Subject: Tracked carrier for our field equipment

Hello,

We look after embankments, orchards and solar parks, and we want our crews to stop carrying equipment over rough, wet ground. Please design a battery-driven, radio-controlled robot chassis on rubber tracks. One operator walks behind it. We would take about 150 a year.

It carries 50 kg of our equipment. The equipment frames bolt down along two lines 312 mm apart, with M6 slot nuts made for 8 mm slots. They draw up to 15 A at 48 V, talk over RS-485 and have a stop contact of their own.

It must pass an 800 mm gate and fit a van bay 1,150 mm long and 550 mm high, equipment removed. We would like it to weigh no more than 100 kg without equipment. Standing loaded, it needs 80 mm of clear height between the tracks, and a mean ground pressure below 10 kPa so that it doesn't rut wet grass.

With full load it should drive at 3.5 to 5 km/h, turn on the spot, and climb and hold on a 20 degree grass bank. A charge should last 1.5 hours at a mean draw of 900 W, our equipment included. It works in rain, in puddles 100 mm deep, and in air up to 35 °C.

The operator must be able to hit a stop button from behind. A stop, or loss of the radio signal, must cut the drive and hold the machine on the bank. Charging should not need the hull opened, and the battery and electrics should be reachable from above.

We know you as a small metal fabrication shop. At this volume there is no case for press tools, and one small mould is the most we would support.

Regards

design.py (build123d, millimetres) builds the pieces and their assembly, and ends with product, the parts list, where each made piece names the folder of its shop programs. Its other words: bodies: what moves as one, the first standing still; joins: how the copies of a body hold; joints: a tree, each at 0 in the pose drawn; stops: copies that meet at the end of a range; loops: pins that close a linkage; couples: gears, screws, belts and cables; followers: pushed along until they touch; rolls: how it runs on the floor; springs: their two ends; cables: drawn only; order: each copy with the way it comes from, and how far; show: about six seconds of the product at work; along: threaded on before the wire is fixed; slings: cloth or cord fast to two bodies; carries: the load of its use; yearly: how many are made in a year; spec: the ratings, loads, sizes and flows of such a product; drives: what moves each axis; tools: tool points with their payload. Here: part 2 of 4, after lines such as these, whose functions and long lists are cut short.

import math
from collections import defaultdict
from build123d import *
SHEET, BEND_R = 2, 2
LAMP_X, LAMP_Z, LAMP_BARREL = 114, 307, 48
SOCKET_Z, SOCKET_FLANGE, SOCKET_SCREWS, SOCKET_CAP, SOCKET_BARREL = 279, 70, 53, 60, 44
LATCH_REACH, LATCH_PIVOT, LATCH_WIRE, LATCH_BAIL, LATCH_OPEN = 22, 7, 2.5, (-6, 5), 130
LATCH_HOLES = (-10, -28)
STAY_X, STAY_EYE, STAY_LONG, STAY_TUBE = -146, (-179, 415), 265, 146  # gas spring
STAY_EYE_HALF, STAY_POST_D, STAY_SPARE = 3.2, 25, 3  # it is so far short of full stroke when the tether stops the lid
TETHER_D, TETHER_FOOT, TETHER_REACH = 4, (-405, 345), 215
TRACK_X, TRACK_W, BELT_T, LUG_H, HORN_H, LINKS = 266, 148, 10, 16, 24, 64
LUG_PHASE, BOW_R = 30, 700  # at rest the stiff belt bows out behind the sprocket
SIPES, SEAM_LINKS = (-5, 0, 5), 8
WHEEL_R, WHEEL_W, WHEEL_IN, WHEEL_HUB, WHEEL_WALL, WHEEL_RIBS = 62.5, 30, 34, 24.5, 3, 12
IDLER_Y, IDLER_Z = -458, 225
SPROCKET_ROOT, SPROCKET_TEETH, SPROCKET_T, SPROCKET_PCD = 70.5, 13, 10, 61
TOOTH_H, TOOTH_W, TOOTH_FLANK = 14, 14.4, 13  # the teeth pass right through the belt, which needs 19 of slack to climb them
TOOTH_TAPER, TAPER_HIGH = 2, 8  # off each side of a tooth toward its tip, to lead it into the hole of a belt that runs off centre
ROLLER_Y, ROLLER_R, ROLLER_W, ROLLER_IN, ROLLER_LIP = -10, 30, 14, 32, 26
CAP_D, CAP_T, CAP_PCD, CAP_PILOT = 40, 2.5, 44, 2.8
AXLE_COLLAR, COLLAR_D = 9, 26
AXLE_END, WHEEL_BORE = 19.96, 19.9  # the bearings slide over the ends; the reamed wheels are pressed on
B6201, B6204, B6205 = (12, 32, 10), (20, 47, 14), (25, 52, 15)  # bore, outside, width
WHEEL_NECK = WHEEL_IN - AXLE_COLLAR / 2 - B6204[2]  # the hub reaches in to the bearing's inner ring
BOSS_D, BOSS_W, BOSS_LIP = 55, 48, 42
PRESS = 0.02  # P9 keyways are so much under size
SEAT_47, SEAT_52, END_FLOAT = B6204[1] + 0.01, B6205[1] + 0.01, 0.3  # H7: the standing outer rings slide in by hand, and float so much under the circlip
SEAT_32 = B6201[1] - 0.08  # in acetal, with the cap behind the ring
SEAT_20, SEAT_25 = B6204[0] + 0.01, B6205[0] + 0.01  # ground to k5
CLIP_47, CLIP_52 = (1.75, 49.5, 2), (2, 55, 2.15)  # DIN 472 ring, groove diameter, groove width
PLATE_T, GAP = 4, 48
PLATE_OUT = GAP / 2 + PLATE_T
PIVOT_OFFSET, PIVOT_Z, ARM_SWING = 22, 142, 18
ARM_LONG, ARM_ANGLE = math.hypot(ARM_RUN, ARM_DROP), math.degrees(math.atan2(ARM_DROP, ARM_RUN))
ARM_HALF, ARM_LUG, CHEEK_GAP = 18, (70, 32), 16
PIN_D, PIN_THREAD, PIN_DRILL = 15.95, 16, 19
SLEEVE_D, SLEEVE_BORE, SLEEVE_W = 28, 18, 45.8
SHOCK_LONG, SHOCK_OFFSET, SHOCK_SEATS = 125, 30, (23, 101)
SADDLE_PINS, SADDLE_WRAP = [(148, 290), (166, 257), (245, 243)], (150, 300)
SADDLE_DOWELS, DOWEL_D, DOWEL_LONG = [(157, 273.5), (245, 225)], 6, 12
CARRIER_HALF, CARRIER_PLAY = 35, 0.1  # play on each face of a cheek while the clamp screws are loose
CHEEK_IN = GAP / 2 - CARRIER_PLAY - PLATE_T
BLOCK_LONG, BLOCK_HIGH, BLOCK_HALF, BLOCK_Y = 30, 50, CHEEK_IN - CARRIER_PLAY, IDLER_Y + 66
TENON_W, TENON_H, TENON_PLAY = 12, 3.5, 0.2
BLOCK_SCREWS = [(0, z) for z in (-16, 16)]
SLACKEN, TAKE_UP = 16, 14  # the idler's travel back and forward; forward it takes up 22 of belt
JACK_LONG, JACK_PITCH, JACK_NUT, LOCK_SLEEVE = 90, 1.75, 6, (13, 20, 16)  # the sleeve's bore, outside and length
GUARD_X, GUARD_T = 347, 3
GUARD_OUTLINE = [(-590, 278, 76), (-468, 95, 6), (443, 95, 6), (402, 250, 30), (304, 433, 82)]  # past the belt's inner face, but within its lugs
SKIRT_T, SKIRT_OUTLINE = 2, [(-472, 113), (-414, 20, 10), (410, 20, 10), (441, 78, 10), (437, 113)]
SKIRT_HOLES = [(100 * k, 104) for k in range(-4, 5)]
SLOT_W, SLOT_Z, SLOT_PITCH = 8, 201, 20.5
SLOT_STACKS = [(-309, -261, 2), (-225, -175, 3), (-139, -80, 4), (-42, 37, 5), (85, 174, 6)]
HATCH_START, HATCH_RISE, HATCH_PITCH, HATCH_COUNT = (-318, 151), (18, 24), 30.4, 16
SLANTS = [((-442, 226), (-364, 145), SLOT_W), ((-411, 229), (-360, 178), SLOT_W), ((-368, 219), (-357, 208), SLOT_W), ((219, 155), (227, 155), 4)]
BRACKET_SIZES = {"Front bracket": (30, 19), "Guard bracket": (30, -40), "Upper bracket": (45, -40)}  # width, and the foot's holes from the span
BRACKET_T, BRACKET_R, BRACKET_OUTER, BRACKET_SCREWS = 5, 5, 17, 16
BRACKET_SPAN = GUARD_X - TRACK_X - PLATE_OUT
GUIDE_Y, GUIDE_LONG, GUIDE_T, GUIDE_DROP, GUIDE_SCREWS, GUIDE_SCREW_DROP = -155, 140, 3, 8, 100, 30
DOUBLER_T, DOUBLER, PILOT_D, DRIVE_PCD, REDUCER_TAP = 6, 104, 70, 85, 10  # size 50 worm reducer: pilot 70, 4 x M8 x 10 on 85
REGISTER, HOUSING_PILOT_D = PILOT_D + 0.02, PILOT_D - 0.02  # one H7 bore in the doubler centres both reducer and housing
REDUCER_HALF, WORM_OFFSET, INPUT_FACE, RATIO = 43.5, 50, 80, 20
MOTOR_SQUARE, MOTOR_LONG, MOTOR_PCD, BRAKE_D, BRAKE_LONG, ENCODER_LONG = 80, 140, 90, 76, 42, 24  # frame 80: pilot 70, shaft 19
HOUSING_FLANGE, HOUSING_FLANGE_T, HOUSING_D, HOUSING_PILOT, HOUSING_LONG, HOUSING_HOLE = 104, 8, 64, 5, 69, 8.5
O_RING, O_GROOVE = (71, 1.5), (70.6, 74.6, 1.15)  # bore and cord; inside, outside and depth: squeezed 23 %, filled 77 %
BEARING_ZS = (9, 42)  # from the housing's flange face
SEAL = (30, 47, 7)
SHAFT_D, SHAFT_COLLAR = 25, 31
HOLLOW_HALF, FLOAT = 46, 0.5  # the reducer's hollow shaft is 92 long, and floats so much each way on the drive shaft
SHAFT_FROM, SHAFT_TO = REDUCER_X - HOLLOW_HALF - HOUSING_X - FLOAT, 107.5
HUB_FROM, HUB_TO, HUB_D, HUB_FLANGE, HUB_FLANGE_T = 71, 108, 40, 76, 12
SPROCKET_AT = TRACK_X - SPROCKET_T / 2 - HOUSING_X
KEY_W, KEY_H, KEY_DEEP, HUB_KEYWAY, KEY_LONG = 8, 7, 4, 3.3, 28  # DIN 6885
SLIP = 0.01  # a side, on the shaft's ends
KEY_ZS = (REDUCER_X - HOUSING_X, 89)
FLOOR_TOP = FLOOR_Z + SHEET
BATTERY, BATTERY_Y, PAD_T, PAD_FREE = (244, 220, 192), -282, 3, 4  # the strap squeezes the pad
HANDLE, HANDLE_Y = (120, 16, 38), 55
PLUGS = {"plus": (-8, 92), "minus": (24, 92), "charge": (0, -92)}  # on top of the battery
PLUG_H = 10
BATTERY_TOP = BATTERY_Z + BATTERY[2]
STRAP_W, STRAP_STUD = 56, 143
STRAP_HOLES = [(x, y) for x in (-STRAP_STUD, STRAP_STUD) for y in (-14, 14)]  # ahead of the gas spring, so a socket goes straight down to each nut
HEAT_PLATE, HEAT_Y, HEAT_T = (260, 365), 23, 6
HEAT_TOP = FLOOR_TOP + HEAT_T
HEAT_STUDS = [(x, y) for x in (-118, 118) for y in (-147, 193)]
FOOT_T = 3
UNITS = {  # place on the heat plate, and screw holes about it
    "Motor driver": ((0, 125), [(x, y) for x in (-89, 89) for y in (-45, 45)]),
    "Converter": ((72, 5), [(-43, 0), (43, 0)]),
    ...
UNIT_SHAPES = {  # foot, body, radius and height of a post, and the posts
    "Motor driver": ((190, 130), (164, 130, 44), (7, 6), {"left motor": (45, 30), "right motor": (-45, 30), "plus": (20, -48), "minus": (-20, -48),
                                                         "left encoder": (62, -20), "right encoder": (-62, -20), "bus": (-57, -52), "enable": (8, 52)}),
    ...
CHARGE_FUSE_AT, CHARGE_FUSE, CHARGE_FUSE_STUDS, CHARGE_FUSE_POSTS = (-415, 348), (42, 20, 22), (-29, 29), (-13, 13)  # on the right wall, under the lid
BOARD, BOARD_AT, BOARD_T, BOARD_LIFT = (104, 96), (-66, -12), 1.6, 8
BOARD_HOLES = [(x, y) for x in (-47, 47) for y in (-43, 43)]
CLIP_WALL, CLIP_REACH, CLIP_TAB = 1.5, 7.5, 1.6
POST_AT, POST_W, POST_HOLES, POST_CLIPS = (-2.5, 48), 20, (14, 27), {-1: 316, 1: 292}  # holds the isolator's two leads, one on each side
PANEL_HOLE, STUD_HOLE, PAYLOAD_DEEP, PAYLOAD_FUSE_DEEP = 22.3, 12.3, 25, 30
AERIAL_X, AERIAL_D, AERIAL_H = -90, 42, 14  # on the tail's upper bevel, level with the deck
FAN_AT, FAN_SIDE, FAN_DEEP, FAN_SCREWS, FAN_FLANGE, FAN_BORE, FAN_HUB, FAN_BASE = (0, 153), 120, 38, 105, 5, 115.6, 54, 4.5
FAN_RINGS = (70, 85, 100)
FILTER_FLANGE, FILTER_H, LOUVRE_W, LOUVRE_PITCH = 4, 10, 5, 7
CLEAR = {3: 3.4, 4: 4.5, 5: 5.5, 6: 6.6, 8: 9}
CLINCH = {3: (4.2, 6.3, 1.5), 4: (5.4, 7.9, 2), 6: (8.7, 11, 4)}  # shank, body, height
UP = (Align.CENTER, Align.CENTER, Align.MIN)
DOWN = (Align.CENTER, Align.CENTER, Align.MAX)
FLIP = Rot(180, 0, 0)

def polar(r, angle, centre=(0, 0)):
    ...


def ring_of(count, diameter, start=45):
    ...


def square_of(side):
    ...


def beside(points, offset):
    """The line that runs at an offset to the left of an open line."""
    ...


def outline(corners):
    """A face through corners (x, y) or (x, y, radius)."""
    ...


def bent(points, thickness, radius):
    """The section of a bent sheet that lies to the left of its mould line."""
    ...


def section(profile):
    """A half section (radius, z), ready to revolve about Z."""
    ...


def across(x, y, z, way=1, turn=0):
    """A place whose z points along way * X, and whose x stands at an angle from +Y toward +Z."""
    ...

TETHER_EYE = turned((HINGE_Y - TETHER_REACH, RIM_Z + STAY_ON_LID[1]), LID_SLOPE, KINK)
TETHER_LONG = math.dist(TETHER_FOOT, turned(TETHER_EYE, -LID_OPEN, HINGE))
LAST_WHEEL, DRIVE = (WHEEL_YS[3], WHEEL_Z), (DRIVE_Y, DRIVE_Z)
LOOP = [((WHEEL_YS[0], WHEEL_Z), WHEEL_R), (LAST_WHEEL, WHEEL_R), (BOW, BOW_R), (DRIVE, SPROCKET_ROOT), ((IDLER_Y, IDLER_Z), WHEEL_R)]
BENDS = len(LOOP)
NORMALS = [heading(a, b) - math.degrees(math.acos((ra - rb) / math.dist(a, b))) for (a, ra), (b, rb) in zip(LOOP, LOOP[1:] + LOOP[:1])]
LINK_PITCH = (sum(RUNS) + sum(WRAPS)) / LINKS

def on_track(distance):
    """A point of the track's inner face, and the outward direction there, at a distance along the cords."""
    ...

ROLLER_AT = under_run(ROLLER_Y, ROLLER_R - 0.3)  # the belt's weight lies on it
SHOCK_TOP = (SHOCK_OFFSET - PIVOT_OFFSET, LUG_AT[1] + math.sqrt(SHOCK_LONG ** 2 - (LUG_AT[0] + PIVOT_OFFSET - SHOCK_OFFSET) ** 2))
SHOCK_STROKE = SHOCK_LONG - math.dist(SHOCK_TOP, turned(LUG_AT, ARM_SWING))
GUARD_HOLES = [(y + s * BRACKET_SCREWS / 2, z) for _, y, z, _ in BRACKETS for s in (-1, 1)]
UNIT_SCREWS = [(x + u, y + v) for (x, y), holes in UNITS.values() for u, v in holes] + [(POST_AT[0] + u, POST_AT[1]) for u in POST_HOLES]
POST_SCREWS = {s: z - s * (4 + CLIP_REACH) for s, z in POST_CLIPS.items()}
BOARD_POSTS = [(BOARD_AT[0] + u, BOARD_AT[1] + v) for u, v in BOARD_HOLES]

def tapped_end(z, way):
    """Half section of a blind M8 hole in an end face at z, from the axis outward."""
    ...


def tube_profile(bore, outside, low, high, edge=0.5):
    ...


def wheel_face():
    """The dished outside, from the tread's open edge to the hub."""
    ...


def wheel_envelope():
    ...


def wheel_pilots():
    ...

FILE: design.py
def make_wheel():
    """A moulded shell, seated between the bearing's inner ring and the cap."""
    bore, inner = WHEEL_BORE / 2, beside(wheel_face(), WHEEL_WALL)
    room = [(bore + WHEEL_WALL, 0), (inner[0][0], 0), *[(*p, 1) for p in ((inner[1][0] - 0.25, inner[1][1]), *inner[2:-1], (bore + WHEEL_WALL + 0.3, inner[-1][1]))]]
    with BuildPart() as hollow:
        revolve(section(room), Axis.Z)
        for k in range(WHEEL_RIBS):
            extrude(Rot(0, 0, (k + 0.5) * 360 / WHEEL_RIBS) * (Plane.YZ * outline([(-0.75, 2), (0.75, 2), (1.05, WHEEL_W), (-1.05, WHEEL_W)])), amount=WHEEL_R, mode=Mode.SUBTRACT)
        with Locations(*[(*p, WHEEL_HUB - 10) for p in ring_of(4, CAP_PCD, 0)]):
            Cone(3.5, 3.7, 10, align=UP, mode=Mode.SUBTRACT)
    with BuildPart() as wheel:
        revolve(wheel_envelope(), Axis.Z)
        add(hollow.part, mode=Mode.SUBTRACT)
        add(wheel_pilots(), mode=Mode.SUBTRACT)
        with Locations((0, 0, -WHEEL_NECK)):
            Cone(bore + WHEEL_WALL - 0.15, bore + WHEEL_WALL, WHEEL_NECK, align=UP)
        with Locations(Pos(0, 0, -WHEEL_NECK) * FLIP):
            CounterSinkHole(bore, bore + 0.5, counter_sink_angle=90)
    return wheel.part


def cap(hole):
    with BuildPart() as disc:
        with BuildSketch() as flat:
            Circle(CAP_D / 2)
            with Locations(*ring_of(4, CAP_PCD, 0)):
                Circle(4.5)
            fillet(flat.vertices(), 1.5)
            Circle(hole / 2, mode=Mode.SUBTRACT)
            with Locations(*ring_of(4, CAP_PCD, 0)):
                Circle(1.9, mode=Mode.SUBTRACT)
        extrude(amount=CAP_T)
    return disc.part


def make_wheel_cap():
    return cap(8.4)


def make_roller_cap():
    return cap(20)


def make_roller():
    r, floor = SEAT_32 / 2, ROLLER_W - B6201[2]
    with BuildPart() as roller:
        revolve(section([(ROLLER_LIP / 2, 0), *tube_profile(0, 2 * ROLLER_R, 0, ROLLER_W, 1)[1:-1], (r + 0.5, ROLLER_W), (r, ROLLER_W - 0.5), (r, floor), (ROLLER_LIP / 2, floor)]), Axis.Z)
        with Locations(*ring_of(4, CAP_PCD, 0)):
            Hole(CAP_PILOT / 2)
    return roller.part


STUB_SHOULDER = ROLLER_IN + ROLLER_W - B6201[2] - PLATE_OUT
STUB_LONG = STUB_SHOULDER + B6201[2] - 0.2


def stub_profile():
    r = B6201[0] / 2
    return [(r - 0.4, STUB_LONG), (r, STUB_LONG - 0.4), (r, STUB_SHOULDER), (8.5, STUB_SHOULDER), (8.5, 0)]


def make_roller_stub():  # tapped M6 right through
    with BuildPart() as stub:
        revolve(section([(3, 0), (3, STUB_LONG), *stub_profile()]), Axis.Z)
    return stub.part


def make_idler_cheek():
    """Slides on the guide block's tenon, and is clamped between block and frame plate by two screws in slots, whose ends limit the travel."""
    front, rear = BLOCK_Y - IDLER_Y - SLACKEN, BLOCK_Y - IDLER_Y + TAKE_UP
    end = rear + BLOCK_LONG / 2 - 1
    with BuildPart() as cheek:
        with BuildSketch():
            Circle(CARRIER_HALF)
            add(outline([(0, -CARRIER_HALF), (end, -CARRIER_HALF, 6), (end, CARRIER_HALF, 6), (0, CARRIER_HALF)]))
            Circle(BOSS_D / 2 + 0.1, mode=Mode.SUBTRACT)
            with Locations(*[((front + rear) / 2, z) for _, z in BLOCK_SCREWS]):
                SlotCenterToCenter(rear - front, 8.4, mode=Mode.SUBTRACT)
            with Locations((front - BLOCK_LONG / 2 - 2, 0)):
                RectangleRounded(end, TENON_W + TENON_PLAY, 1.5, align=(Align.MIN, Align.CENTER), mode=Mode.SUBTRACT)
        extrude(amount=PLATE_T)
    return cheek.part


def make_guide_block():  # stands between the carrier's cheeks
    with BuildPart() as block:
        Box(BLOCK_LONG, BLOCK_HIGH, 2 * BLOCK_HALF)
        Box(BLOCK_LONG, TENON_W, 2 * (BLOCK_HALF + TENON_H))
        with Locations(*[Pos(*p, 0) * Rot(turn, 0, 0) * Pos(0, 0, BLOCK_HALF) for p in BLOCK_SCREWS for turn in (0, 180)]):
            CounterBoreHole(3.4, 4, PIN_THREAD, BLOCK_HALF)
        with Locations(Rot(0, 90, 0)):
            Hole(6)
    return block.part


def make_lock_sleeve():  # brings the lock nut out from between the cheeks, to where a spanner reaches it
    with BuildPart() as sleeve:
        revolve(section(tube_profile(*LOCK_SLEEVE[:2], 0, LOCK_SLEEVE[2])), Axis.Z)
    return sleeve.part


def make_track_guide():
    """Keeps the upper run from sagging on to the frame."""
    with BuildPart() as guide:
        extrude(Plane.YZ * bent([(-GUIDE_SCREW_DROP - 9, 0), (0, 0), (0, 40)], GUIDE_T, 4), amount=GUIDE_LONG / 2, both=True)
        with Locations(*[(s * GUIDE_SCREWS / 2, -GUIDE_SCREW_DROP) for s in (-1, 1)]):
            Hole(CLEAR[4] / 2)
    return guide.part


def bracket(name):
    """A U, or a Z where the foot turns away to leave the tension screw free."""
    width, holes = BRACKET_SIZES[name]
    foot = [(holes - 9, 0), (0, 0)] if holes < 0 else [(holes + 9, BRACKET_T), (0, BRACKET_T)]
    with BuildPart() as strip:
        extrude(Plane.YZ * bent([*foot, (0, BRACKET_SPAN), (-BRACKET_OUTER - 9, BRACKET_SPAN)], BRACKET_T, BRACKET_R), amount=width / 2, both=True)
        for y, z, d in ((holes, 0, CLEAR[4]), (-BRACKET_OUTER, BRACKET_SPAN, 5)):
            with Locations(*[(s * BRACKET_SCREWS / 2, y, z) for s in (-1, 1)]):
                Hole(d / 2, 2 * BRACKET_T)
    return strip.part


def make_front_bracket():
    return bracket("Front bracket")


def make_guard_bracket():
    return bracket("Guard bracket")


def make_upper_bracket():
    return bracket("Upper bracket")


def make_guard():
    slots = [((a + SLOT_W / 2, SLOT_Z + k * SLOT_PITCH), (b - SLOT_W / 2, SLOT_Z + k * SLOT_PITCH), SLOT_W) for a, b, rows in SLOT_STACKS for k in range(rows)]
    for k in range(HATCH_COUNT):  # the fourth stops short of its screws
        y, share = HATCH_START[0] + k * HATCH_PITCH, 0.3 if k == 3 else 1
        slots.append(((y, HATCH_START[1]), (y + share * HATCH_RISE[0], HATCH_START[1] + share * HATCH_RISE[1]), SLOT_W))
    with BuildPart() as guard:
        with BuildSketch():
            add(outline(GUARD_OUTLINE))
            for a, b, width in slots + SLANTS:
                SlotCenterPoint(((a[0] + b[0]) / 2, (a[1] + b[1]) / 2), b, width, mode=Mode.SUBTRACT)
            with Locations(*SKIRT_HOLES):
                Circle(CLEAR[4] / 2, mode=Mode.SUBTRACT)
            with Locations(*GUARD_HOLES):
                Circle(CLEAR[5] / 2, mode=Mode.SUBTRACT)
        extrude(amount=GUARD_T)
    return guard.part


def make_guard_skirt():  # gives way where a plate would dig into the ground
    with BuildPart() as skirt:
        with BuildSketch():
            add(outline(SKIRT_OUTLINE))
            with Locations(*SKIRT_HOLES):
                Circle(CLEAR[4] / 2, mode=Mode.SUBTRACT)
        extrude(amount=SKIRT_T)
    return skirt.part


# ================================================================ drive train
def housing_bore():
    r, groove, seat = SEAT_52 / 2, BEARING_ZS[0] - END_FLOAT - CLIP_52[0], BEARING_ZS[1] + B6205[2]
    return [(SEAL[1] / 2 + 0.5, HOUSING_LONG), (SEAL[1] / 2, HOUSING_LONG - 0.5), (SEAL[1] / 2, seat), (r, seat), (r, groove + CLIP_52[2]), (CLIP_52[1] / 2, groove + CLIP_52[2]),
            (CLIP_52[1] / 2, groove), (r, groove), (r, 0.5 - HOUSING_PILOT), (r + 0.5, -HOUSING_PILOT)]


def housing_outside():
    pilot, flange, barrel = HOUSING_PILOT_D / 2, HOUSING_FLANGE / 2, HOUSING_D / 2
    return [(pilot - 0.5, -HOUSING_PILOT), (pilot, 0.5 - HOUSING_PILOT), (pilot, 0), (flange, 0), (flange, HOUSING_FLANGE_T - 0.5), (flange - 0.5, HOUSING_FLANGE_T),
            (barrel, HOUSING_FLANGE_T), (barrel, HOUSING_LONG - 1), (barrel - 1, HOUSING_LONG)]


def make_drive_housing():
    with BuildPart() as housing:
        revolve(section(housing_outside() + housing_bore()), Axis.Z)
        with BuildSketch():
            Circle(O_GROOVE[1] / 2)
            Circle(O_GROOVE[0] / 2, mode=Mode.SUBTRACT)
        extrude(amount=O_GROOVE[2], mode=Mode.SUBTRACT)
        with Locations(*ring_of(4, DRIVE_PCD)):
            Hole(HOUSING_HOLE / 2)
    return housing.part


def make_saddle():
    """Is set against the drive housing's nose, bolted to the frame, then drilled and pinned, so the track's pull of 1.8 kN (2.5 kN on a pin) doesn't bend the hull's wall."""
    first, last = SADDLE_WRAP
    corners = [(130, 300, 10), (158, 243, 10), (200, 260, 8), (228, 260, 6), (233, 214, 8), (259, 214, 8), (261, 262, 6), (*polar(48, last, DRIVE), 3), DRIVE, (*polar(48, first, DRIVE), 3)]
    with BuildPart() as saddle:
        with BuildSketch():
            add(outline(corners))
            with Locations(DRIVE):
                Circle(HOUSING_D / 2, mode=Mode.SUBTRACT)
            with Locations(*SADDLE_PINS):
                Circle(5, mode=Mode.SUBTRACT)  # 1 of setting each way
            with Locations(*SADDLE_DOWELS):
                Circle(DOWEL_D / 2, mode=Mode.SUBTRACT)
        extrude(amount=PLATE_T)
    return saddle.part


def shaft_profile():
    r, free = SEAT_25 / 2, SHAFT_D / 2 - 2 * SLIP
    low, high = BEARING_ZS[0] + B6205[2], BEARING_ZS[1]
    return [(free - 0.8, SHAFT_TO), (free, SHAFT_TO - 0.8), (free, high + B6205[2] + 0.3), (r, high + B6205[2]), (r, high), (SHAFT_COLLAR / 2, high), (SHAFT_COLLAR / 2, low), (r, low),
            (r, BEARING_ZS[0]), (free, BEARING_ZS[0] - 0.3), (free, SHAFT_FROM + 0.8), (free - 0.8, SHAFT_FROM)]


def make_drive_shaft():
    with BuildPart() as shaft:
        revolve(section([*tapped_end(SHAFT_TO, -1), *shaft_profile(), *tapped_end(SHAFT_FROM, 1)[::-1]]), Axis.Z)
        with BuildSketch(Plane.YZ.offset(SHAFT_D / 2 - KEY_DEEP)):
            with Locations(*[(0, z) for z in KEY_ZS]):
                SlotOverall(KEY_LONG, KEY_W - PRESS, rotation=90)
        extrude(amount=KEY_DEEP, mode=Mode.SUBTRACT)
    return shaft.part


SLEEVE_FROM = BEARING_ZS[1] + B6205[2]


def make_shaft_sleeve():  # one on each side of the bearings; the seal's lip runs on the outer one
    with BuildPart() as sleeve:
        revolve(section(tube_profile(SHAFT_D, SEAL[0], SLEEVE_FROM, HUB_FROM, 0.4)), Axis.Z)
    return sleeve.part


def hub_profile():
    r, flange, back = HUB_D / 2 - 0.05, HUB_FLANGE / 2, SPROCKET_AT - HUB_FLANGE_T
    return [(r - 1, HUB_TO), (r, HUB_TO - 1), (r, SPROCKET_AT), (flange - 0.5, SPROCKET_AT), (flange, SPROCKET_AT - 0.5), (flange, back), (r, back), (r, HUB_FROM)]


def make_sprocket_hub():
    r = SHAFT_D / 2
    with BuildPart() as hub:
        revolve(section([(r + 0.5, HUB_FROM), (r, HUB_FROM + 0.5), (r, HUB_TO), *hub_profile()]), Axis.Z)
        with Locations(*ring_of(4, SPROCKET_PCD)):
            Hole(4, 2 * HUB_TO)
        Box(r + HUB_KEYWAY, KEY_W, 4 * HUB_TO, align=(Align.MIN, Align.CENTER, Align.CENTER), mode=Mode.SUBTRACT)
    return hub.part


def make_sprocket(blank=False):
    half = lambda height: TOOTH_W / 2 - height * math.tan(math.radians(TOOTH_FLANK))
    tip = SPROCKET_ROOT + TOOTH_H
    tooth = [(SPROCKET_ROOT - 3, -half(-3)), (tip, -half(TOOTH_H), 3), (tip, half(TOOTH_H), 3), (SPROCKET_ROOT - 3, half(-3))]
    with BuildPart() as sprocket:
        with BuildSketch():
            Circle(SPROCKET_ROOT)
            with PolarLocations(0, SPROCKET_TEETH):
                add(outline(tooth))
            for k in range(4):  # windows between four spokes
                SlotArc(Edge.make_three_point_arc(*[polar(49, 90 * k + a) for a in (-22, 0, 22)]), 21, mode=Mode.SUBTRACT)
            Circle(HUB_D / 2 + 0.1, mode=Mode.SUBTRACT)
            with Locations(*ring_of(4, SPROCKET_PCD)):
                Circle(CLEAR[8] / 2, mode=Mode.SUBTRACT)
        extrude(amount=SPROCKET_T)
        if not blank:
            for face, way in ((0, 1), (SPROCKET_T, -1)):
                revolve(section([(tip - TAPER_HIGH, face), (tip + TAPER_HIGH, face), (tip + TAPER_HIGH, face + 2 * way * TOOTH_TAPER)]), Axis.Z, mode=Mode.SUBTRACT)
    return sprocket.part


def make_end_washer():
    with BuildPart() as washer:
        Cylinder(16, PLATE_T, align=UP)
        Hole(4.2)
    return washer.part


# ================================================================ battery bay and heat plate
def make_battery_tray():
    x, y = BATTERY[0] / 2 - 10, BATTERY[1] / 2 + SHEET + 1
    with BuildPart() as tray:
        extrude(Plane.YZ * bent([(-y, 30), (-y, 0), (y, 0), (y, 30)], SHEET, BEND_R), amount=x, both=True)
        with BuildSketch():
            with Locations((-x / 2, 0), (x / 2, 0)):
                RectangleRounded(70, 130, 10)
        extrude(amount=SHEET, mode=Mode.SUBTRACT)
    return tray.part


def make_battery_pad():
    with BuildPart() as pad:
        with BuildSketch():
            RectangleRounded(BATTERY[0] - 24, BATTERY[1] - 6, 5)
            RectangleRounded(BATTERY[0] - 54, BATTERY[1] - 36, 5, mode=Mode.SUBTRACT)
        extrude(amount=PAD_FREE)
    return pad.part


def make_battery_strap():
    x, top = BATTERY[0] / 2 + 1, BATTERY_TOP - FLOOR_TOP
    half = [(STRAP_STUD + 9, 0), (x, 0), (x, top)]
    with BuildPart() as strap:
        extrude(Plane.XZ * bent([(-u, v) for u, v in half] + half[::-1], SHEET, BEND_R), amount=STRAP_W / 2, both=True)
        with Locations(*STRAP_HOLES):
            Hole(4.1)
    return strap.part


def make_heat_plate():
    with BuildPart() as plate:
        with BuildSketch():
            with Locations((0, HEAT_Y)):
                RectangleRounded(*HEAT_PLATE, 8)
        extrude(amount=HEAT_T)
        for places, d in ((HEAT_STUDS, 8.2), (UNIT_SCREWS, 4), (BOARD_POSTS, 4.2)):
            with Locations(*places):
                Hole(d / 2)
    return plate.part


def make_cable_post():
    with BuildPart() as post:
        extrude(Plane.XZ * bent([(0, POST_SCREWS[-1] + 7 - HEAT_TOP), (0, 0), (POST_HOLES[1] + 6, 0)], FOOT_T, FOOT_T), amount=POST_W / 2, both=True)
        with Locations(*[Pos(x, 0, 0) for x in POST_HOLES], *[across(0, 0, z - HEAT_TOP) for z in POST_SCREWS.values()]):
            Hole(CLEAR[4] / 2, 2 * FOOT_T)
    return post.part


def make_control_board():
    with BuildPart() as board:
        Box(*BOARD, BOARD_T, align=UP)
        with Locations(*BOARD_HOLES):
            Hole(1.6)
    return board.part


# ================================================================ bought units
def frustum(base, top, low, high):
    """A block between two rectangles (x0, x1, y0, y1)."""
    frame = lambda r, z: Wire.make_polygon([(r[0], r[2], z), (r[1], r[2], z), (r[1], r[3], z), (r[0], r[3], z)])
    return Solid.make_loft([frame(base, low), frame(top, high)], ruled=True)


def make_track():
    """Endless belt on steel cords: L-shaped lugs outside, two rows of guide teeth inside, drive holes along the middle."""
    edge, top = TRACK_W / 2 - 0.5, BELT_T + LUG_H
    with BuildPart() as lugs:
        for base, crown in (((7, edge, -15, 15), (13, 55, -7, 7)), ((7, 32, -10, 33), (13, 25, -2, 26))):
            add([frustum(base, crown, BELT_T, top), frustum(base, base, 2, BELT_T)])
        for y in SIPES:  # sipes down the shoulder
            extrude(Plane.XZ.offset(y) * outline([(53, top + 0.5), (edge - 2.5, BELT_T + 0.5), (edge + 2, BELT_T + 0.5), (edge + 2, top + 0.5)]), amount=0.8, both=True, mode=Mode.SUBTRACT)
        mirror(about=Plane.YZ)
    horns = [frustum((s * 9, s * 31, -13, 13), (s * 11, s * 18, -1.5, 1.5), 2, -HORN_H) for s in (-1, 1)]
    seam = (-TRACK_W, TRACK_W, -23, -21.5)  # where the mould's segments meet

    def link(k):
        point, normal = on_track(LUG_PHASE + k * LINK_PITCH)
        return Location((0, *point), (normal - 90, 0, 0)) * Rot(0, 0, 180)

    def loop(offset):
        edges = []
        for k in range(BENDS):
            (a, ra), (b, rb), after = LOOP[k], LOOP[(k + 1) % BENDS], NORMALS[(k + 1) % BENDS]
            middle = NORMALS[k] + (after - NORMALS[k]) % 360 / 2
            edges += [Edge.make_line(polar(ra + offset, NORMALS[k], a), polar(rb + offset, NORMALS[k], b)), Edge.make_three_point_arc(*[polar(rb + offset, n, b) for n in (NORMALS[k], middle, after)])]
        return Wire(edges)

    with BuildPart() as track:
        extrude(Plane.YZ * Face(loop(BELT_T), [loop(0)]), amount=TRACK_W / 2, both=True)
        add([lug.moved(link(k)) for k in range(0, LINKS, 2) for lug in lugs.solids()] + [horn.moved(link(k)) for k in range(LINKS) for horn in horns])
        add([frustum((-6, 6, -9, 9), (-6, 6, -9, 9), -2, BELT_T + 2).moved(link(k + 0.5)) for k in range(LINKS)], mode=Mode.SUBTRACT)
        add([frustum(seam, seam, BELT_T - 0.8, BELT_T + 0.4).moved(link(k)) for k in range(0, LINKS, SEAM_LINKS)], mode=Mode.SUBTRACT)
    return track.part


def turned_part(profile):
    with BuildPart() as part:
        revolve(section(profile), Axis.Z)
    return part.part


def make_ring(bore, outside, high, low=0):
    return turned_part([(bore / 2, low), (outside / 2, low), (outside / 2, high), (bore / 2, high)])


def make_inner_ring(size, outside):
    return make_ring(size[0], outside, size[2])


def make_outer_ring(size, inside):
    return turned_part(tube_profile(inside, size[1], 0, size[2], 0.3))


def make_circlip(size):
    thick, outer = size[0], size[1] / 2
    with BuildPart() as clip:
        with BuildSketch():
            Circle(outer)
            with Locations((0, -0.9)):
                Circle(outer - 3.5, mode=Mode.SUBTRACT)
            with Locations(*[polar(outer - 3.6, -90 + a) for a in (-17, 17)]):
                Circle(2.9)
                Circle(1.25, mode=Mode.SUBTRACT)
            Rectangle(7.3, 2 * outer, align=(Align.CENTER, Align.MAX), mode=Mode.SUBTRACT)
        extrude(amount=thick)
    return clip.part


def make_bush():
    return turned_part([(8, 1), (12, 1), (12, 0), (9, 0), (9, -15.4), (8.8, -16), (8, -16)])


def make_shaft_seal():
    r, outside, w = SEAL[0] / 2, SEAL[1] / 2, SEAL[2]
    return turned_part([(r, 0.3), (r + 2, 0), (outside, 0), (outside, w - 0.5), (outside - 0.4, w), (outside - 2, w), (outside - 2, 2), (r + 2.6, 2), (r + 3, 5.8), (r + 1, 6), (r, 5), (r + 1.2, 1.6), (r, 0.8)])


def make_o_ring():
    with BuildPart() as ring:
        Torus(sum(O_RING) / 2, O_RING[1] / 2)
    return ring.part


def make_spring_pin():
    r = DOWEL_D / 2
    with BuildPart() as pin:
        revolve(section(tube_profile(0.6 * DOWEL_D, DOWEL_D, -DOWEL_LONG / 2, DOWEL_LONG / 2, 0.6)), Axis.Z)
        Box(0.7, r, DOWEL_LONG, align=(Align.CENTER, Align.MAX, Align.CENTER), mode=Mode.SUBTRACT)
    return pin.part


def make_key():
    with BuildPart() as key:
        with BuildSketch():
            SlotOverall(KEY_LONG, KEY_W)
        extrude(amount=KEY_H)
    return key.part


def make_shock_body():
    """Along z from its upper eye, whose bush spans the frame."""
    nose = SHOCK_SEATS[1] - 6 - SHOCK_STROKE
    with BuildPart() as body:
        revolve(section([(0, 6), (7, 6), (11, 14), (11, SHOCK_SEATS[0] - 6), (19, SHOCK_SEATS[0] - 6), (19, SHOCK_SEATS[0]), (11, SHOCK_SEATS[0]), (11, nose), (4.05, nose), (4.05, 66), (8, 66), (8, 20), (0, 20)]), Axis.Z)
        Cylinder(10, 16, rotation=(0, 90, 0))
        Cylinder(7, GAP - 0.4, rotation=(0, 90, 0))
        Cylinder(4.05, GAP, rotation=(0, 90, 0), mode=Mode.SUBTRACT)
    return body.part


def make_shock_rod():
    seat = SHOCK_SEATS[1]
    with BuildPart() as rod:
        revolve(section([(0, 58), (7.95, 58), (7.95, 66), (4, 66), (4, seat), (19, seat), (19, seat + 3), (7, seat + 5), (6, SHOCK_LONG - 6), (0, SHOCK_LONG - 6)]), Axis.Z)
        with Locations((0, 0, SHOCK_LONG)):
            Cylinder(10, CHEEK_GAP - 0.4, rotation=(0, 90, 0))
            Cylinder(4.05, CHEEK_GAP, rotation=(0, 90, 0), mode=Mode.SUBTRACT)
    return rod.part


def make_shock_spring(size):
    return make_ring(*size, SHOCK_SEATS[1] - SHOCK_SEATS[0])


def make_bump_stop():
    return make_ring(8, 20, SHOCK_SEATS[1], SHOCK_SEATS[1] - 6)


def make_reducer_case():
    """Output along z, worm along x and under it."""
    with BuildPart() as case:
        with BuildSketch():
            with Locations((0, -12)):
                RectangleRounded(120, 144, 8)
        extrude(amount=REDUCER_HALF - 8, both=True)
        Cylinder(52, 2 * REDUCER_HALF)
        Cylinder(PILOT_D / 2, 2 * REDUCER_HALF + 5)
        with Locations(Location((-INPUT_FACE, -WORM_OFFSET, 0), (0, 90, 0))):
            Box(MOTOR_SQUARE, MOTOR_SQUARE, 14, align=UP)
            Cylinder(30, 24, align=UP)
            Cylinder(PILOT_D / 2 + 0.02, 4, align=UP, mode=Mode.SUBTRACT)
            add(turned_part([(0, 0), (13, 0), (13, 5.9), (15.2, 5.9), (15.2, 132), (0, 132)]), mode=Mode.SUBTRACT)
            with Locations(*ring_of(4, MOTOR_PCD)):
                Hole(2.5, 14)
        Cylinder(36, 30, mode=Mode.SUBTRACT)
        Hole(20.05)
        with Locations(*[(*p, z) for p in ring_of(4, DRIVE_PCD) for z in (-REDUCER_HALF, REDUCER_HALF)]):
            Hole(4, REDUCER_TAP)
    return case.part


def make_reducer_wheel():
    end, r = HOLLOW_HALF, SHAFT_D / 2
    with BuildPart() as wheel:
        revolve(section([(r, -end), (20, -end), (20, -14.9), (34.5, -14.9), (34.5, 14.9), (20, 14.9), (20, end), (r, end)]), Axis.Z)
        Box(r + HUB_KEYWAY, KEY_W, 2 * end, align=(Align.MIN, Align.CENTER, Align.CENTER), mode=Mode.SUBTRACT)
    return wheel.part


def make_reducer_worm():
    with BuildPart() as worm:
        revolve(section([(9.5, 6), (15, 6), (15, 131.9), (0, 131.9), (0, 40), (9.5, 40)]), Axis.Z)
        Box(12.3, 6, 40, align=(Align.MIN, Align.CENTER, Align.MIN), mode=Mode.SUBTRACT)
    return worm.part


def make_motor_stator():
    """The shaft points along +z; the cable leaves toward +x."""
    with BuildPart() as stator:
        with BuildSketch():
            RectangleRounded(MOTOR_SQUARE, MOTOR_SQUARE, 5)
            with Locations(*ring_of(4, MOTOR_PCD)):
                Circle(CLEAR[5] / 2, mode=Mode.SUBTRACT)
        extrude(amount=-9)
        with BuildSketch(Plane.XY.offset(-9)):
            Rectangle(MOTOR_SQUARE, MOTOR_SQUARE)
            with Locations(*square_of(MOTOR_SQUARE)):
                RectangleRounded(32, 32, 7, mode=Mode.SUBTRACT)
        extrude(amount=9 - MOTOR_LONG)
        Cylinder(PILOT_D / 2, 3, align=UP)
        with Locations(Location((MOTOR_SQUARE / 2, 0, 22 - MOTOR_LONG), (0, 90, 0))):
            Cylinder(9, 10, align=UP)
        with Locations((0, 0, -MOTOR_LONG / 2)):
            Cylinder(22.5, MOTOR_LONG - 40, mode=Mode.SUBTRACT)
        Hole(9.55)
    return stator.part


def make_motor_rotor():
    rear = -MOTOR_LONG - BRAKE_LONG - 10
    with BuildPart() as rotor:
        revolve(section([(0, 35), (9, 35), (9.5, 34.5), (9.5, -20.1), (22, -20.1), (22, 20.1 - MOTOR_LONG), (9.5, 20.1 - MOTOR_LONG), (9.5, -MOTOR_LONG), (7, -MOTOR_LONG), (7, rear), (0, rear)]), Axis.Z)
        with Locations((6, 0, 8)):
            Box(6, 6, 25, align=(Align.MIN, Align.CENTER, Align.MIN))
    return rotor.part


def make_brake_body():
    z = -MOTOR_LONG
    return turned_part([(12, z), (BRAKE_D / 2, z), (BRAKE_D / 2, z - BRAKE_LONG), (12, z - BRAKE_LONG), (12, z - 12), (31, z - 12), (31, z - 6), (12, z - 6)])


def make_brake_disc():
    return make_ring(14, 60, -MOTOR_LONG - 6.1, -MOTOR_LONG - 11.9)


def make_encoder():
    z = -MOTOR_LONG - BRAKE_LONG
    return turned_part([(7.2, z), (29, z), (29, z - ENCODER_LONG, 4), (0, z - ENCODER_LONG), (0, z - 12), (7.2, z - 12)])


def make_stay_tube():
    with BuildPart() as tube:
        revolve(section([(0, 4), (2.9, 4), (2.9, 12), (7.5, 16), (7.5, STAY_TUBE), (3.05, STAY_TUBE), (3.05, STAY_TUBE - 12), (6, STAY_TUBE - 12), (6, 20), (0, 20)]), Axis.Z)
        Cylinder(6, 6, rotation=(0, 90, 0))
        Cylinder(3.05, 6, rotation=(0, 90, 0), mode=Mode.SUBTRACT)
    return tube.part

def make_stay_rod():
    piston = STAY_TUBE - 12
    with BuildPart() as rod:
        revolve(section([(0, piston - 8), (5.95, piston - 8), (5.95, piston), (3, piston), (3, STAY_LONG - 10), (2.5, STAY_LONG - 4), (0, STAY_LONG - 4)]), Axis.Z)
        with Locations((0, 0, STAY_LONG)):
            Cylinder(6, 6, rotation=(0, 90, 0))
            Cylinder(3.05, 6, rotation=(0, 90, 0), mode=Mode.SUBTRACT)
    return rod.part


def make_tether():
    """Hangs in a loop between its two eyes while the lid is shut."""
    (y0, z0), (y1, z1) = TETHER_FOOT, TETHER_EYE
    r = (y1 - y0) / 2
    low = (z0 + z1 + math.pi * r - TETHER_LONG) / 2
    with BuildPart() as tether:
        with BuildLine(Plane.YZ):
            Line((y0, z0 - 4), (y0, low))
            ThreePointArc((y0, low), (y0 + r, low - r), (y1, low))
            Line((y1, low), (y1, z1 - 4))
        with BuildSketch(Plane((0, y0, z0 - 4))):
            Circle(TETHER_D / 2)
        sweep()
        with Locations(across(0, y0, z0), across(0, y1, z1)):
            Cylinder(7, 2 * STAY_EYE_HALF - 0.4)
            Cylinder(3.05, 2 * STAY_EYE_HALF, mode=Mode.SUBTRACT)
    return tether.part


def make_latch_base():
    with BuildPart() as base:
        extrude(Plane.XZ * outline([(-33, 0), (4.2, 0), (4.2, LATCH_PIVOT + 4.2, 4.2), (-4.2, LATCH_PIVOT + 4.2, 4.2), (-4.2, 1), (-33, 1)]), amount=5.35, both=True)
        with Locations((0, 0, 1)):
            Box(12, 8.7, 20, align=UP, mode=Mode.SUBTRACT)
        with Locations(*[(x, 0) for x in LATCH_HOLES]):
            Hole(CLEAR[3] / 2)
        with Locations((0, 0, LATCH_PIVOT)):
            Cylinder(1.5, 14.4, rotation=(90, 0, 0))
    return base.part


def make_latch_lever():
    top = LATCH_PIVOT + 5.5
    with BuildPart() as lever:
        with BuildSketch(Plane.XZ):
            for centre, radius in (((0, LATCH_PIVOT), 5.5), (LATCH_BAIL, 2.3), ((-27, top - 1), 1)):
                with Locations(centre):
                    Circle(radius)
            make_hull()
        extrude(amount=6.5, both=True)
        extrude(Plane.XZ * outline([(-40, 0), (10, 0), (10, top + 1), (0, top + 1), (0, top - 1), (-40, top - 1)]), amount=5.5, both=True, mode=Mode.SUBTRACT)
        extrude(Plane.XZ * outline([(-26, top - 1), (-32, top - 1), (-38, top + 1), (-38, top + 2), (-32, top), (-26, top)]), amount=6.5, both=True)
        for (x, z), radius in (((0, LATCH_PIVOT), 1.55), (LATCH_BAIL, LATCH_WIRE / 2 + 0.05)):
            with Locations((x, 0, z)):
                Cylinder(radius, 20, rotation=(90, 0, 0), mode=Mode.SUBTRACT)
    return lever.part


def make_latch_bail():
    (x, z), y, tip = LATCH_BAIL, 8.75, LATCH_REACH - LATCH_WIRE / 2
    with BuildPart() as bail:
        with BuildLine():
            FilletPolyline((x, -5.5, z), (x, -y - 1, z), (tip, -y - 1, z), (tip, y + 1, z), (x, y + 1, z), (x, 5.5, z), radius=2.5)
        with BuildSketch(Plane((x, -5.5, z), z_dir=(0, -1, 0))):
            Circle(LATCH_WIRE / 2)
        sweep()
    return bail.part


def make_lamp():
    r = LAMP_BARREL / 2
    return turned_part([(0, -6), (21, -6), (21, 2), (28, 2), (28, 0), (r, 0), (r, -16), *[p for k in range(4) for p in ((17, -16 - 6 * k), (17, -19 - 6 * k), (22, -19 - 6 * k), (22, -22 - 6 * k))], (0, -40)])


def make_lamp_lens():
    return turned_part([(0, -6), (21, -6), (21, -1), (0, 1)])


def make_ring_nut(thread, flats, high):
    with BuildPart() as nut:
        with BuildSketch():
            RegularPolygon(flats / 2, 6, major_radius=False)
            Circle(thread / 2, mode=Mode.SUBTRACT)
        extrude(amount=high)
    return nut.part


def make_charge_socket():
    with BuildPart() as socket:
        with BuildSketch():
            RectangleRounded(SOCKET_FLANGE, SOCKET_FLANGE, 9)
            with Locations(*square_of(SOCKET_SCREWS)):
                Circle(CLEAR[4] / 2, mode=Mode.SUBTRACT)
        extrude(amount=5)
        revolve(section([(0, -30), (SOCKET_BARREL / 2, -30), (SOCKET_BARREL / 2, 1), (26, 1), (26, 9), (SOCKET_CAP / 2, 9), (SOCKET_CAP / 2, 20, 3), (0, 20)]), Axis.Z)
        with Locations((0, SOCKET_CAP / 2, 5)):  # hinge of the cap
            Box(16, 7, 10, align=UP)
    return socket.part


def make_stop_body():
    with BuildPart() as body:
        revolve(section([(0, 20), (9, 20), (9, 11), (14.75, 11), (14.75, 0), (11, 0), (11, -14), (0, -14)]), Axis.Z)
    return body.part


def make_stop_head():
    return turned_part([(9.1, 16), (13, 16), (13, 23), (20, 25), (20, 39, 8), (0, 39), (0, 25), (9.1, 25)])


def make_stop_contacts():
    with BuildPart() as contacts:
        with Locations((0, 0, -14)):
            Box(22, 38, 33, align=DOWN)
    return contacts.part


def make_isolator_body():
    with BuildPart() as body:
        revolve(section([(0, 4.9), (6.1, 4.9), (6.1, 9.1), (4.05, 9.1), (4.05, 14), (11, 14), (11, -SHEET), (27, -SHEET), (27, -38, 4), (0, -38)]), Axis.Z)
        with Locations((0, -13, -38), (0, 13, -38)):
            Cylinder(4, 12, align=DOWN)
    return body.part


def make_isolator_knob():
    with BuildPart() as knob:
        revolve(section([(0, 5), (6, 5), (6, 9), (4, 9), (4, 14), (10, 14), (10, 20), (0, 20)]), Axis.Z)
        with BuildSketch(Plane.XY.offset(20)):
            SlotOverall(21, 9, rotation=90)
        extrude(amount=14)
    return knob.part


def make_aerial():
    return turned_part([(0, -12), (6, -12), (6, 0), (AERIAL_D / 2, 0), (AERIAL_D / 2 - 1, AERIAL_H, 7), (0, AERIAL_H)])


def make_payload_socket():
    return turned_part([(0, -PAYLOAD_DEEP), (11, -PAYLOAD_DEEP), (11, 0), (15, 0), (15, 3), (12, 3), (12, 6), (14, 6), (14, 20, 2), (0, 20)])


def make_payload_fuse():
    return turned_part([(0, -PAYLOAD_FUSE_DEEP), (6, -PAYLOAD_FUSE_DEEP), (6, 0), (8.5, 0), (8.5, 4), (7, 4), (7, 14, 1.5), (0, 14)])


def make_charge_fuse():
    with BuildPart() as holder:
        with BuildSketch():
            SlotCenterPoint((0, 0), (CHARGE_FUSE_STUDS[1], 0), 14)
            with Locations(*[(x, 0) for x in CHARGE_FUSE_STUDS]):
                Circle(2.8, mode=Mode.SUBTRACT)
        extrude(amount=CLIP_TAB)
        Box(*CHARGE_FUSE, align=UP)
        with Locations(*[(x, 0, CHARGE_FUSE[2]) for x in CHARGE_FUSE_POSTS]):
            Cylinder(3, 4, align=UP)
    return holder.part


def make_fan_frame():
    """The air leaves at z = 0, through the rings of the finger guard."""
    with BuildPart() as frame:
        with BuildSketch(Plane.XY, Plane.XY.offset(FAN_DEEP - FAN_FLANGE)):
            RectangleRounded(FAN_SIDE, FAN_SIDE, 6)
            with Locations(*square_of(FAN_SCREWS)):
                Circle(2.15, mode=Mode.SUBTRACT)
        extrude(amount=FAN_FLANGE)
        Cylinder(FAN_SIDE / 2 - 0.2, FAN_DEEP, align=UP)
        Hole(FAN_BORE / 2)
        Cylinder(FAN_HUB / 2, FAN_BASE, align=UP)
        for turn in (0, 90):
            Box(FAN_BORE + 1, 4.5, FAN_BASE, rotation=(0, 0, turn), align=UP)
        add([make_ring(d - 2, d + 2, 2) for d in FAN_RINGS])
    return frame.part


def make_fan_rotor():
    low, high = FAN_BASE + 0.4, FAN_DEEP - 1
    with BuildPart() as rotor:
        with Locations((0, 0, low)):
            Cylinder(FAN_HUB / 2, high - low, align=UP)
        with Locations(*[Rot(0, 0, 72 * k) * Pos(FAN_HUB / 2 + 10, 0, (low + high) / 2) for k in range(5)]):
            Box(32, 36, 1.5, rotation=(50, 0, 0))
    return rotor.part


def make_filter(side, screws):
    room = side / 2 - 2
    rows = int((room - LOUVRE_PITCH) / LOUVRE_PITCH)
    with BuildPart() as guard:
        with BuildSketch():
            RectangleRounded(side + 4, side + 4, 6)
            with Locations(*square_of(screws)):
                Circle(CLEAR[4] / 2, mode=Mode.SUBTRACT)
        extrude(amount=FILTER_FLANGE)
        Cylinder(side / 2, FILTER_H, align=UP)
        Cylinder(room, FILTER_H - 2, align=UP, mode=Mode.SUBTRACT)
        with BuildSketch():
            for y in (k * LOUVRE_PITCH for k in range(-rows, rows + 1)):
                with Locations((0, y)):
                    SlotOverall(2 * math.sqrt(room ** 2 - (abs(y) + LOUVRE_W / 2) ** 2) - 2, LOUVRE_W)
        extrude(amount=FILTER_H, mode=Mode.SUBTRACT)
    return guard.part


def make_battery():
    with BuildPart() as battery:
        Box(*BATTERY, align=UP)
        chamfer(battery.edges(), 3)
        with Locations(*[(*p, BATTERY[2]) for p in PLUGS.values()]):
            Box(18, 18, PLUG_H, align=UP)
        with Locations(*[(0, y, BATTERY[2]) for y in (-HANDLE_Y, HANDLE_Y)]):
            Box(*HANDLE, align=UP)
            Box(HANDLE[0] - 16, HANDLE[1], HANDLE[2] - 8, align=UP, mode=Mode.SUBTRACT)
    return battery.part


def make_footed(name):
    """A unit on a foot plate, with terminal posts on top; a body of two sizes is round."""
    foot, body, post, posts = UNIT_SHAPES[name]
    with BuildPart() as unit:
        with BuildSketch():
            RectangleRounded(*foot, 3)
            with Locations(*UNITS[name][1]):
                Circle(CLEAR[4] / 2, mode=Mode.SUBTRACT)
        extrude(amount=FOOT_T)
        with BuildSketch():
            Circle(body[0] / 2) if len(body) == 2 else RectangleRounded(*body[:2], 3)
        extrude(amount=body[-1])
        with Locations(*[(*p, body[-1]) for p in posts.values()]):
            Cylinder(*post, align=UP)
    return unit.part


HEADS = {  # head diameter, height and key size
    "ISO7380": {3: (5.7, 1.65, 2), 4: (7.6, 2.2, 2.5), 5: (9.5, 2.75, 3), 6: (10.5, 3.3, 4), 8: (14, 4.4, 5)},
    "ISO4762": {5: (8.5, 5, 4), 6: (10, 6, 5), 8: (13, 8, 6)},
}
NUTS = {4: (7, 3.2, 5), 5: (8, 4.7, 6), 6: (10, 5.2, 7), 8: (13, 6.8, 9.2), 12: (18, JACK_NUT, 0)}  # flats, height, height with insert


def make_screw(standard, d, long):
    across_head, high, key = HEADS[standard][d]
    crown = [(across_head / 2, 0.15 * high), (0.41 * across_head, 0.58 * high), (0.21 * across_head + 0.3, high)] if standard == "ISO7380" else [(across_head / 2, high - 0.4), (across_head / 2 - 0.4, high)]
    with BuildPart() as screw:
        revolve(section([(0, -long), (0.42 * d, -long), (d / 2, 0.08 * d - long), (d / 2, 0), (across_head / 2, 0), *crown, (0, high)]), Axis.Z)
        with BuildSketch(Plane.XY.offset(high)):
            RegularPolygon(key / 2, 6, major_radius=False)
        extrude(amount=-0.6 * high, mode=Mode.SUBTRACT)
    return screw.part


def make_pan_screw(d, long, head, high):
    with BuildPart() as screw:
        revolve(section([(0, -long), (0.35 * d, -long), (d / 2, 0.2 * d - long), (d / 2, 0), (head / 2, 0), (head / 2, high, 0.6 * high), (0, high)]), Axis.Z)
        for turn in (0, 90):
            with Locations(Location((0, 0, high), (0, 0, turn))):
                Box(0.5 * head, 0.8, high, mode=Mode.SUBTRACT)
    return screw.part


def make_hex_bolt(d, long, head):
    with BuildPart() as bolt:
        revolve(section([(0, -long), (d / 2 - 0.6, -long), (d / 2, 0.6 - long), (d / 2, 0), (0, 0)]), Axis.Z)
        with BuildSketch():
            RegularPolygon(NUTS[d][0] / 2, 6, major_radius=False)
        extrude(amount=head)
    return bolt.part


def make_nut(d, insert=True):
    flats, high, overall = NUTS[d]
    with BuildPart() as nut:
        add(make_ring_nut(d, flats, high))
        if insert:
            add(make_ring(d, 0.92 * flats, overall, high))
    return nut.part


def make_clinch_nut(d):
    shank, body, high = CLINCH[d]
    return turned_part([(d / 2, -0.9), (shank / 2, -0.9), (shank / 2, 0), (body / 2, 0), (body / 2, high), (d / 2, high)])


def make_blind_nut():  # closed, so no rain passes the deck's open holes
    r = CLINCH[4][0] / 2
    return turned_part([(2, -0.9), (r, -0.9), (r, 0), (3.2, 0), (3.2, 10), (0, 10), (0, 8), (2, 8)])


def make_clip(d):
    """Rubber-lined P-clip round a cable that runs along x."""
    with BuildPart() as clip:
        with BuildSketch(Plane.YZ):
            with Locations((0, d / 2 + CLIP_WALL)):
                Circle(d / 2 + CLIP_WALL)
            Rectangle(d / 2 + CLIP_REACH + 5, CLIP_TAB, align=(Align.MAX, Align.MIN))
            with Locations((0, d / 2 + CLIP_WALL)):
                Circle(d / 2, mode=Mode.SUBTRACT)
        extrude(amount=6, both=True)
        with Locations((0, -d / 2 - CLIP_REACH)):
            Hole(2.8)
    return clip.part


def make_weld_stud(d, long):
    flange = d / 2 + 0.75
    return turned_part([(0, 0), (flange, 0), (flange, 1), (d / 2, 1), (d / 2, long - 0.1 * d), (0.4 * d, long), (0, long)])


def make_stud(d, long):
    return turned_part([(0, 0), (d / 2, 0), (d / 2, long - 0.1 * d), (0.4 * d, long), (0, long)])


# ================================================================ where every copy stands, and in what order it goes in
PLACES, BODIES = defaultdict(list), defaultdict(list, hull=[])
JOINS, JOINTS, LOOPS, STOPS, SPRINGS, COUPLES, FOLLOWERS, DRIVES, ORDER = ([] for _ in range(9))
X_AXIS, TOP, INNER_PLATES = [1, 0, 0], (0, 0, 1), {}


def put(piece, place, body="hull"):
    PLACES[piece].append(place)
    BODIES[body].append(f"{piece}-{len(PLACES[piece])}")
    return BODIES[body][-1]


def spot(place, *local):
    return [round(v, 3) for v in (place * Pos(*local or (0, 0, 0))).position]


def way_of(place, local=TOP):
    return [round(v, 5) for v in (place * Pos(local)).position - place.position]


def step(copies, way=None, travel=40):
    copies = [copies] if isinstance(copies, str) else list(copies)
    return {"put": copies, "from": list(way), "travel": travel} if way else {"put": copies}


def fit(piece, places, body="hull", travel=30):
    """Puts copies in along their own z, all in one step."""
    return step([put(piece, place, body) for place in places], way_of(places[0]), travel)


def by_way(entry, *moves):
    """The same step along several straight moves, from its place outward."""
    return {"put": entry["put"], "path": [list(move) for move in moves]}


def joined(entry, other, how):
    JOINS.extend([copy, other, how] for copy in entry["put"])
    return entry


def clinched(d, places, sheet, body="hull"):
    return joined(fit(f"Clinch nut M{d}", places, body, 8), sheet, "press")


def hinge(name, on, at, **more):
    JOINTS.append({"name": name, "type": "hinge", "on": on, "moves": name, "at": list(at), "axis": X_AXIS, **more})


def hub(at, boss, carrier, wheel):
    """Bearings, axle and circlip in a boss whose middle is at `at`."""
    axis, axle = way_of(at), put("Axle", at, wheel)
    rings = []
    for z in (-AXLE_COLLAR / 2 - B6204[2], AXLE_COLLAR / 2):
        rings.append([put("Wheel bearing outer", at * Pos(0, 0, z), carrier), put("Wheel bearing inner", at * Pos(0, 0, z), wheel)])
        JOINS.append([rings[-1][1], axle, "press"])
    clip = put("Circlip 47", at * Pos(0, 0, AXLE_COLLAR / 2 + B6204[2] + END_FLOAT), carrier)
    JOINS.append([clip, boss, "snap"])
    hinge(wheel, carrier, spot(at))
    ORDER.append({"group": f"{wheel} axle", "steps": [step(axle), step(rings[0], way_of(at * FLIP), 70),
                                                      fit("Wheel spacer", [at * Pos(0, 0, -AXLE_COLLAR / 2)], carrier, 70), step(rings[1], axis, 70)]})
    return [step(f"@{wheel} axle", axis, 100), step(clip, axis, 50)]


def wheel_pair(x, y, z, body, turn):
    """Two wheels pressed on an axle's ends, each held against its bearing by its cap."""
    steps, wheels, axle = [], [], BODIES[body][0]
    for way in (1, -1):
        at = across(x + way * WHEEL_IN, y, z, way, turn)
        face = at * Pos(0, 0, WHEEL_HUB + CAP_T)
        wheels.append(put("Wheel", at, body))
        steps += [joined(step(wheels[-1], way_of(at), 50), axle, "press"), fit("Wheel cap", [at * Pos(0, 0, WHEEL_HUB)], body),
                  fit("Cap screw", [face * Pos(p) for p in ring_of(4, CAP_PCD, 0)], body), fit("Screw M8x16", [face], body)]
    return steps, wheels


def swing_arm(x, bogie, way, name):
    """An arm with its hub and shock; way is -1 for a leading arm, +1 for a trailing one."""
    arm, wheel, damper, piston = (f"{name} {part}" for part in ("arm", "wheel", "shock", "shock rod"))
    at = across(x, bogie + way * PIVOT_OFFSET, PIVOT_Z, way, -ARM_ANGLE if way > 0 else 180 + ARM_ANGLE)
    out, back, end, lug = way_of(at), way_of(at * FLIP), at * Pos(ARM_LONG, 0), at * Pos(ARM_LUG)
    sleeve, boss = put("Pivot sleeve", at, arm), put("Bearing boss", end, arm)
    cheeks = [put("Arm cheek", at * Pos(0, 0, z), arm) for z in (CHEEK_GAP / 2, -CHEEK_GAP / 2 - PLATE_T)]
    JOINS.extend([cheek, other, "weld"] for cheek in cheeks for other in (sleeve, boss))  # fillet welds on the outer faces
    steps = [step(sleeve), step(cheeks[0], out), step(cheeks[1], back), step(boss, way_of(at, (1, 0, 0))), *hub(end, boss, arm, wheel)]
    steps += [joined(fit("Pivot bush", [side * Pos(0, 0, SLEEVE_W / 2)], arm), sleeve, "press") for side in (at, at * FLIP)]
    top = Vector(x, bogie + way * SHOCK_OFFSET, PIVOT_Z + SHOCK_TOP[1])
    shock = Location(Plane(top, x_dir=X_AXIS, z_dir=lug.position - top))
    body, rod, bumper, spring = (f"End {piece.lower()}" if bogie * way > 0 else piece for piece in ("Shock body", "Shock rod", "Bump stop", "Shock spring"))
    unit = [put(body, shock, damper), put(rod, shock, piston), put(bumper, shock, piston), put(spring, shock * Pos(0, 0, SHOCK_SEATS[0]), damper)]
    outside = CHEEK_GAP / 2 + PLATE_T
    steps += [step(unit, way_of(shock * FLIP)), fit("Screw M8x35", [lug * Pos(0, 0, outside)], arm, 45), fit("Lock nut M8", [lug * FLIP * Pos(0, 0, outside)], arm)]
    ORDER.append({"group": arm, "steps": steps})
    hinge(arm, "hull", spot(at), axis=out, range=[0, ARM_SWING], holds_by="load")  # the ground lifts it against its spring
    hinge(damper, "hull", spot(shock), range=[-12, 12])
    JOINTS.append({"name": piston, "type": "slide", "on": damper, "moves": piston, "at": spot(lug), "axis": way_of(shock * FLIP), "range": [0, round(SHOCK_STROKE, 2)]})
    LOOPS.append({"between": [piston, arm], "at": spot(lug), "axis": X_AXIS})
    SPRINGS.append({"copy": unit[3], "from": [damper, spot(shock, 0, 0, SHOCK_SEATS[0])], "to": [piston, spot(shock, 0, 0, SHOCK_SEATS[1])]})
    STOPS.extend([{"joint": arm, "at": 0, "between": unit[:2]}, {"joint": arm, "at": ARM_SWING, "between": [unit[0], unit[2]]}])
    return arm, wheel


def tensioner(x, side):
    """The idler's carrier on its guide block, with the screw that pushes it forward; once the track is taut, the four clamp screws are drawn tight."""
    slide, idler, screw, lock = (f"{side} {part}" for part in ("tension", "idler", "tension screw", "lock nut"))
    at = across(x, IDLER_Y, IDLER_Z)
    boss, block = put("Bearing boss", at, slide), put("Guide block", across(x, BLOCK_Y, IDLER_Z))
    cheeks = [put("Idler cheek", at * Pos(0, 0, z), slide) for z in (CHEEK_IN, -CHEEK_IN - PLATE_T)]
    JOINS.extend([cheek, boss, "weld"] for cheek in cheeks)  # fillet welds on the inner faces
    ORDER.append({"group": slide, "steps": [step(boss), step(cheeks[0], X_AXIS), step(cheeks[1], (-1, 0, 0)), *hub(at, boss, slide, idler), step(block, (0, 1, 0), 50)]})
    along, seat = (lambda y: Location((x, y, IDLER_Z), (-90, 0, 0))), BLOCK_Y + BLOCK_LONG / 2 + LOCK_SLEEVE[2]
    bolt, nut = put("Tension screw", along(IDLER_Y + BOSS_D / 2 + JACK_LONG), screw), put("Nut M12", along(seat), lock)
    sleeve = put("Lock sleeve", along(seat - LOCK_SLEEVE[2]))
    ORDER.append({"group": screw, "steps": [step(bolt), step(nut, (0, -1, 0), 90), step(sleeve, (0, -1, 0), 90)]})
    turns, line = (lambda mm: round(mm / JACK_PITCH * 360)), {"at": [x, BLOCK_Y, IDLER_Z], "axis": [0, -1, 0]}
    free = turns(IDLER_Y + BOSS_D / 2 + JACK_LONG - seat - NUTS[12][1])  # the nut runs back to the screw's head
    JOINTS.extend([{"name": slide, "type": "slide", "on": "hull", "moves": slide, **line, "range": [-SLACKEN, TAKE_UP], "after": {screw: -turns(SLACKEN)}, "holds_by": [cheeks[0], block]},
                   {"name": screw, "type": "screw", "on": "hull", "moves": screw, **line, "pitch": JACK_PITCH, "range": [-turns(SLACKEN), turns(TAKE_UP)],
                    "after": {lock: -free, slide: TAKE_UP}, "holds_by": [nut, sleeve]},
                   {"name": lock, "type": "screw", "on": screw, "moves": lock, **line, "pitch": JACK_PITCH, "range": [-free, 0], "holds_by": [nut, sleeve]}])
    return slide, idler, screw


def top_roller(x, way, body, turn):
    at = across(x + way * PLATE_OUT, *ROLLER_AT, way, turn)
    seat, shell = at * Pos(0, 0, STUB_SHOULDER), at * Pos(0, 0, ROLLER_IN - PLATE_OUT)
    stub, roller = put("Roller stub", at), put("Roller", shell, body)
    rings = [put("Roller bearing outer", seat, body), put("Roller bearing inner", seat)]
    JOINS.append([rings[0], roller, "press"])
    hinge(body, "hull", spot(at))
    clamp = seat * Pos(0, 0, B6201[2])
    ORDER.append({"group": body, "steps": [step(roller), step(rings, way_of(at)), fit("Roller cap", [clamp], body), fit("Cap screw", [clamp * Pos(*p, CAP_T) for p in ring_of(4, CAP_PCD, 0)], body)]})
    return ([step(stub, way_of(at)), fit("Screw M6x10", [at * FLIP * Pos(0, 0, PLATE_T)])],
            [step(f"@{body}", way_of(at)), fit("Large washer M6", [clamp]), fit("Screw M6x12", [clamp * Pos(0, 0, 1.6)])])
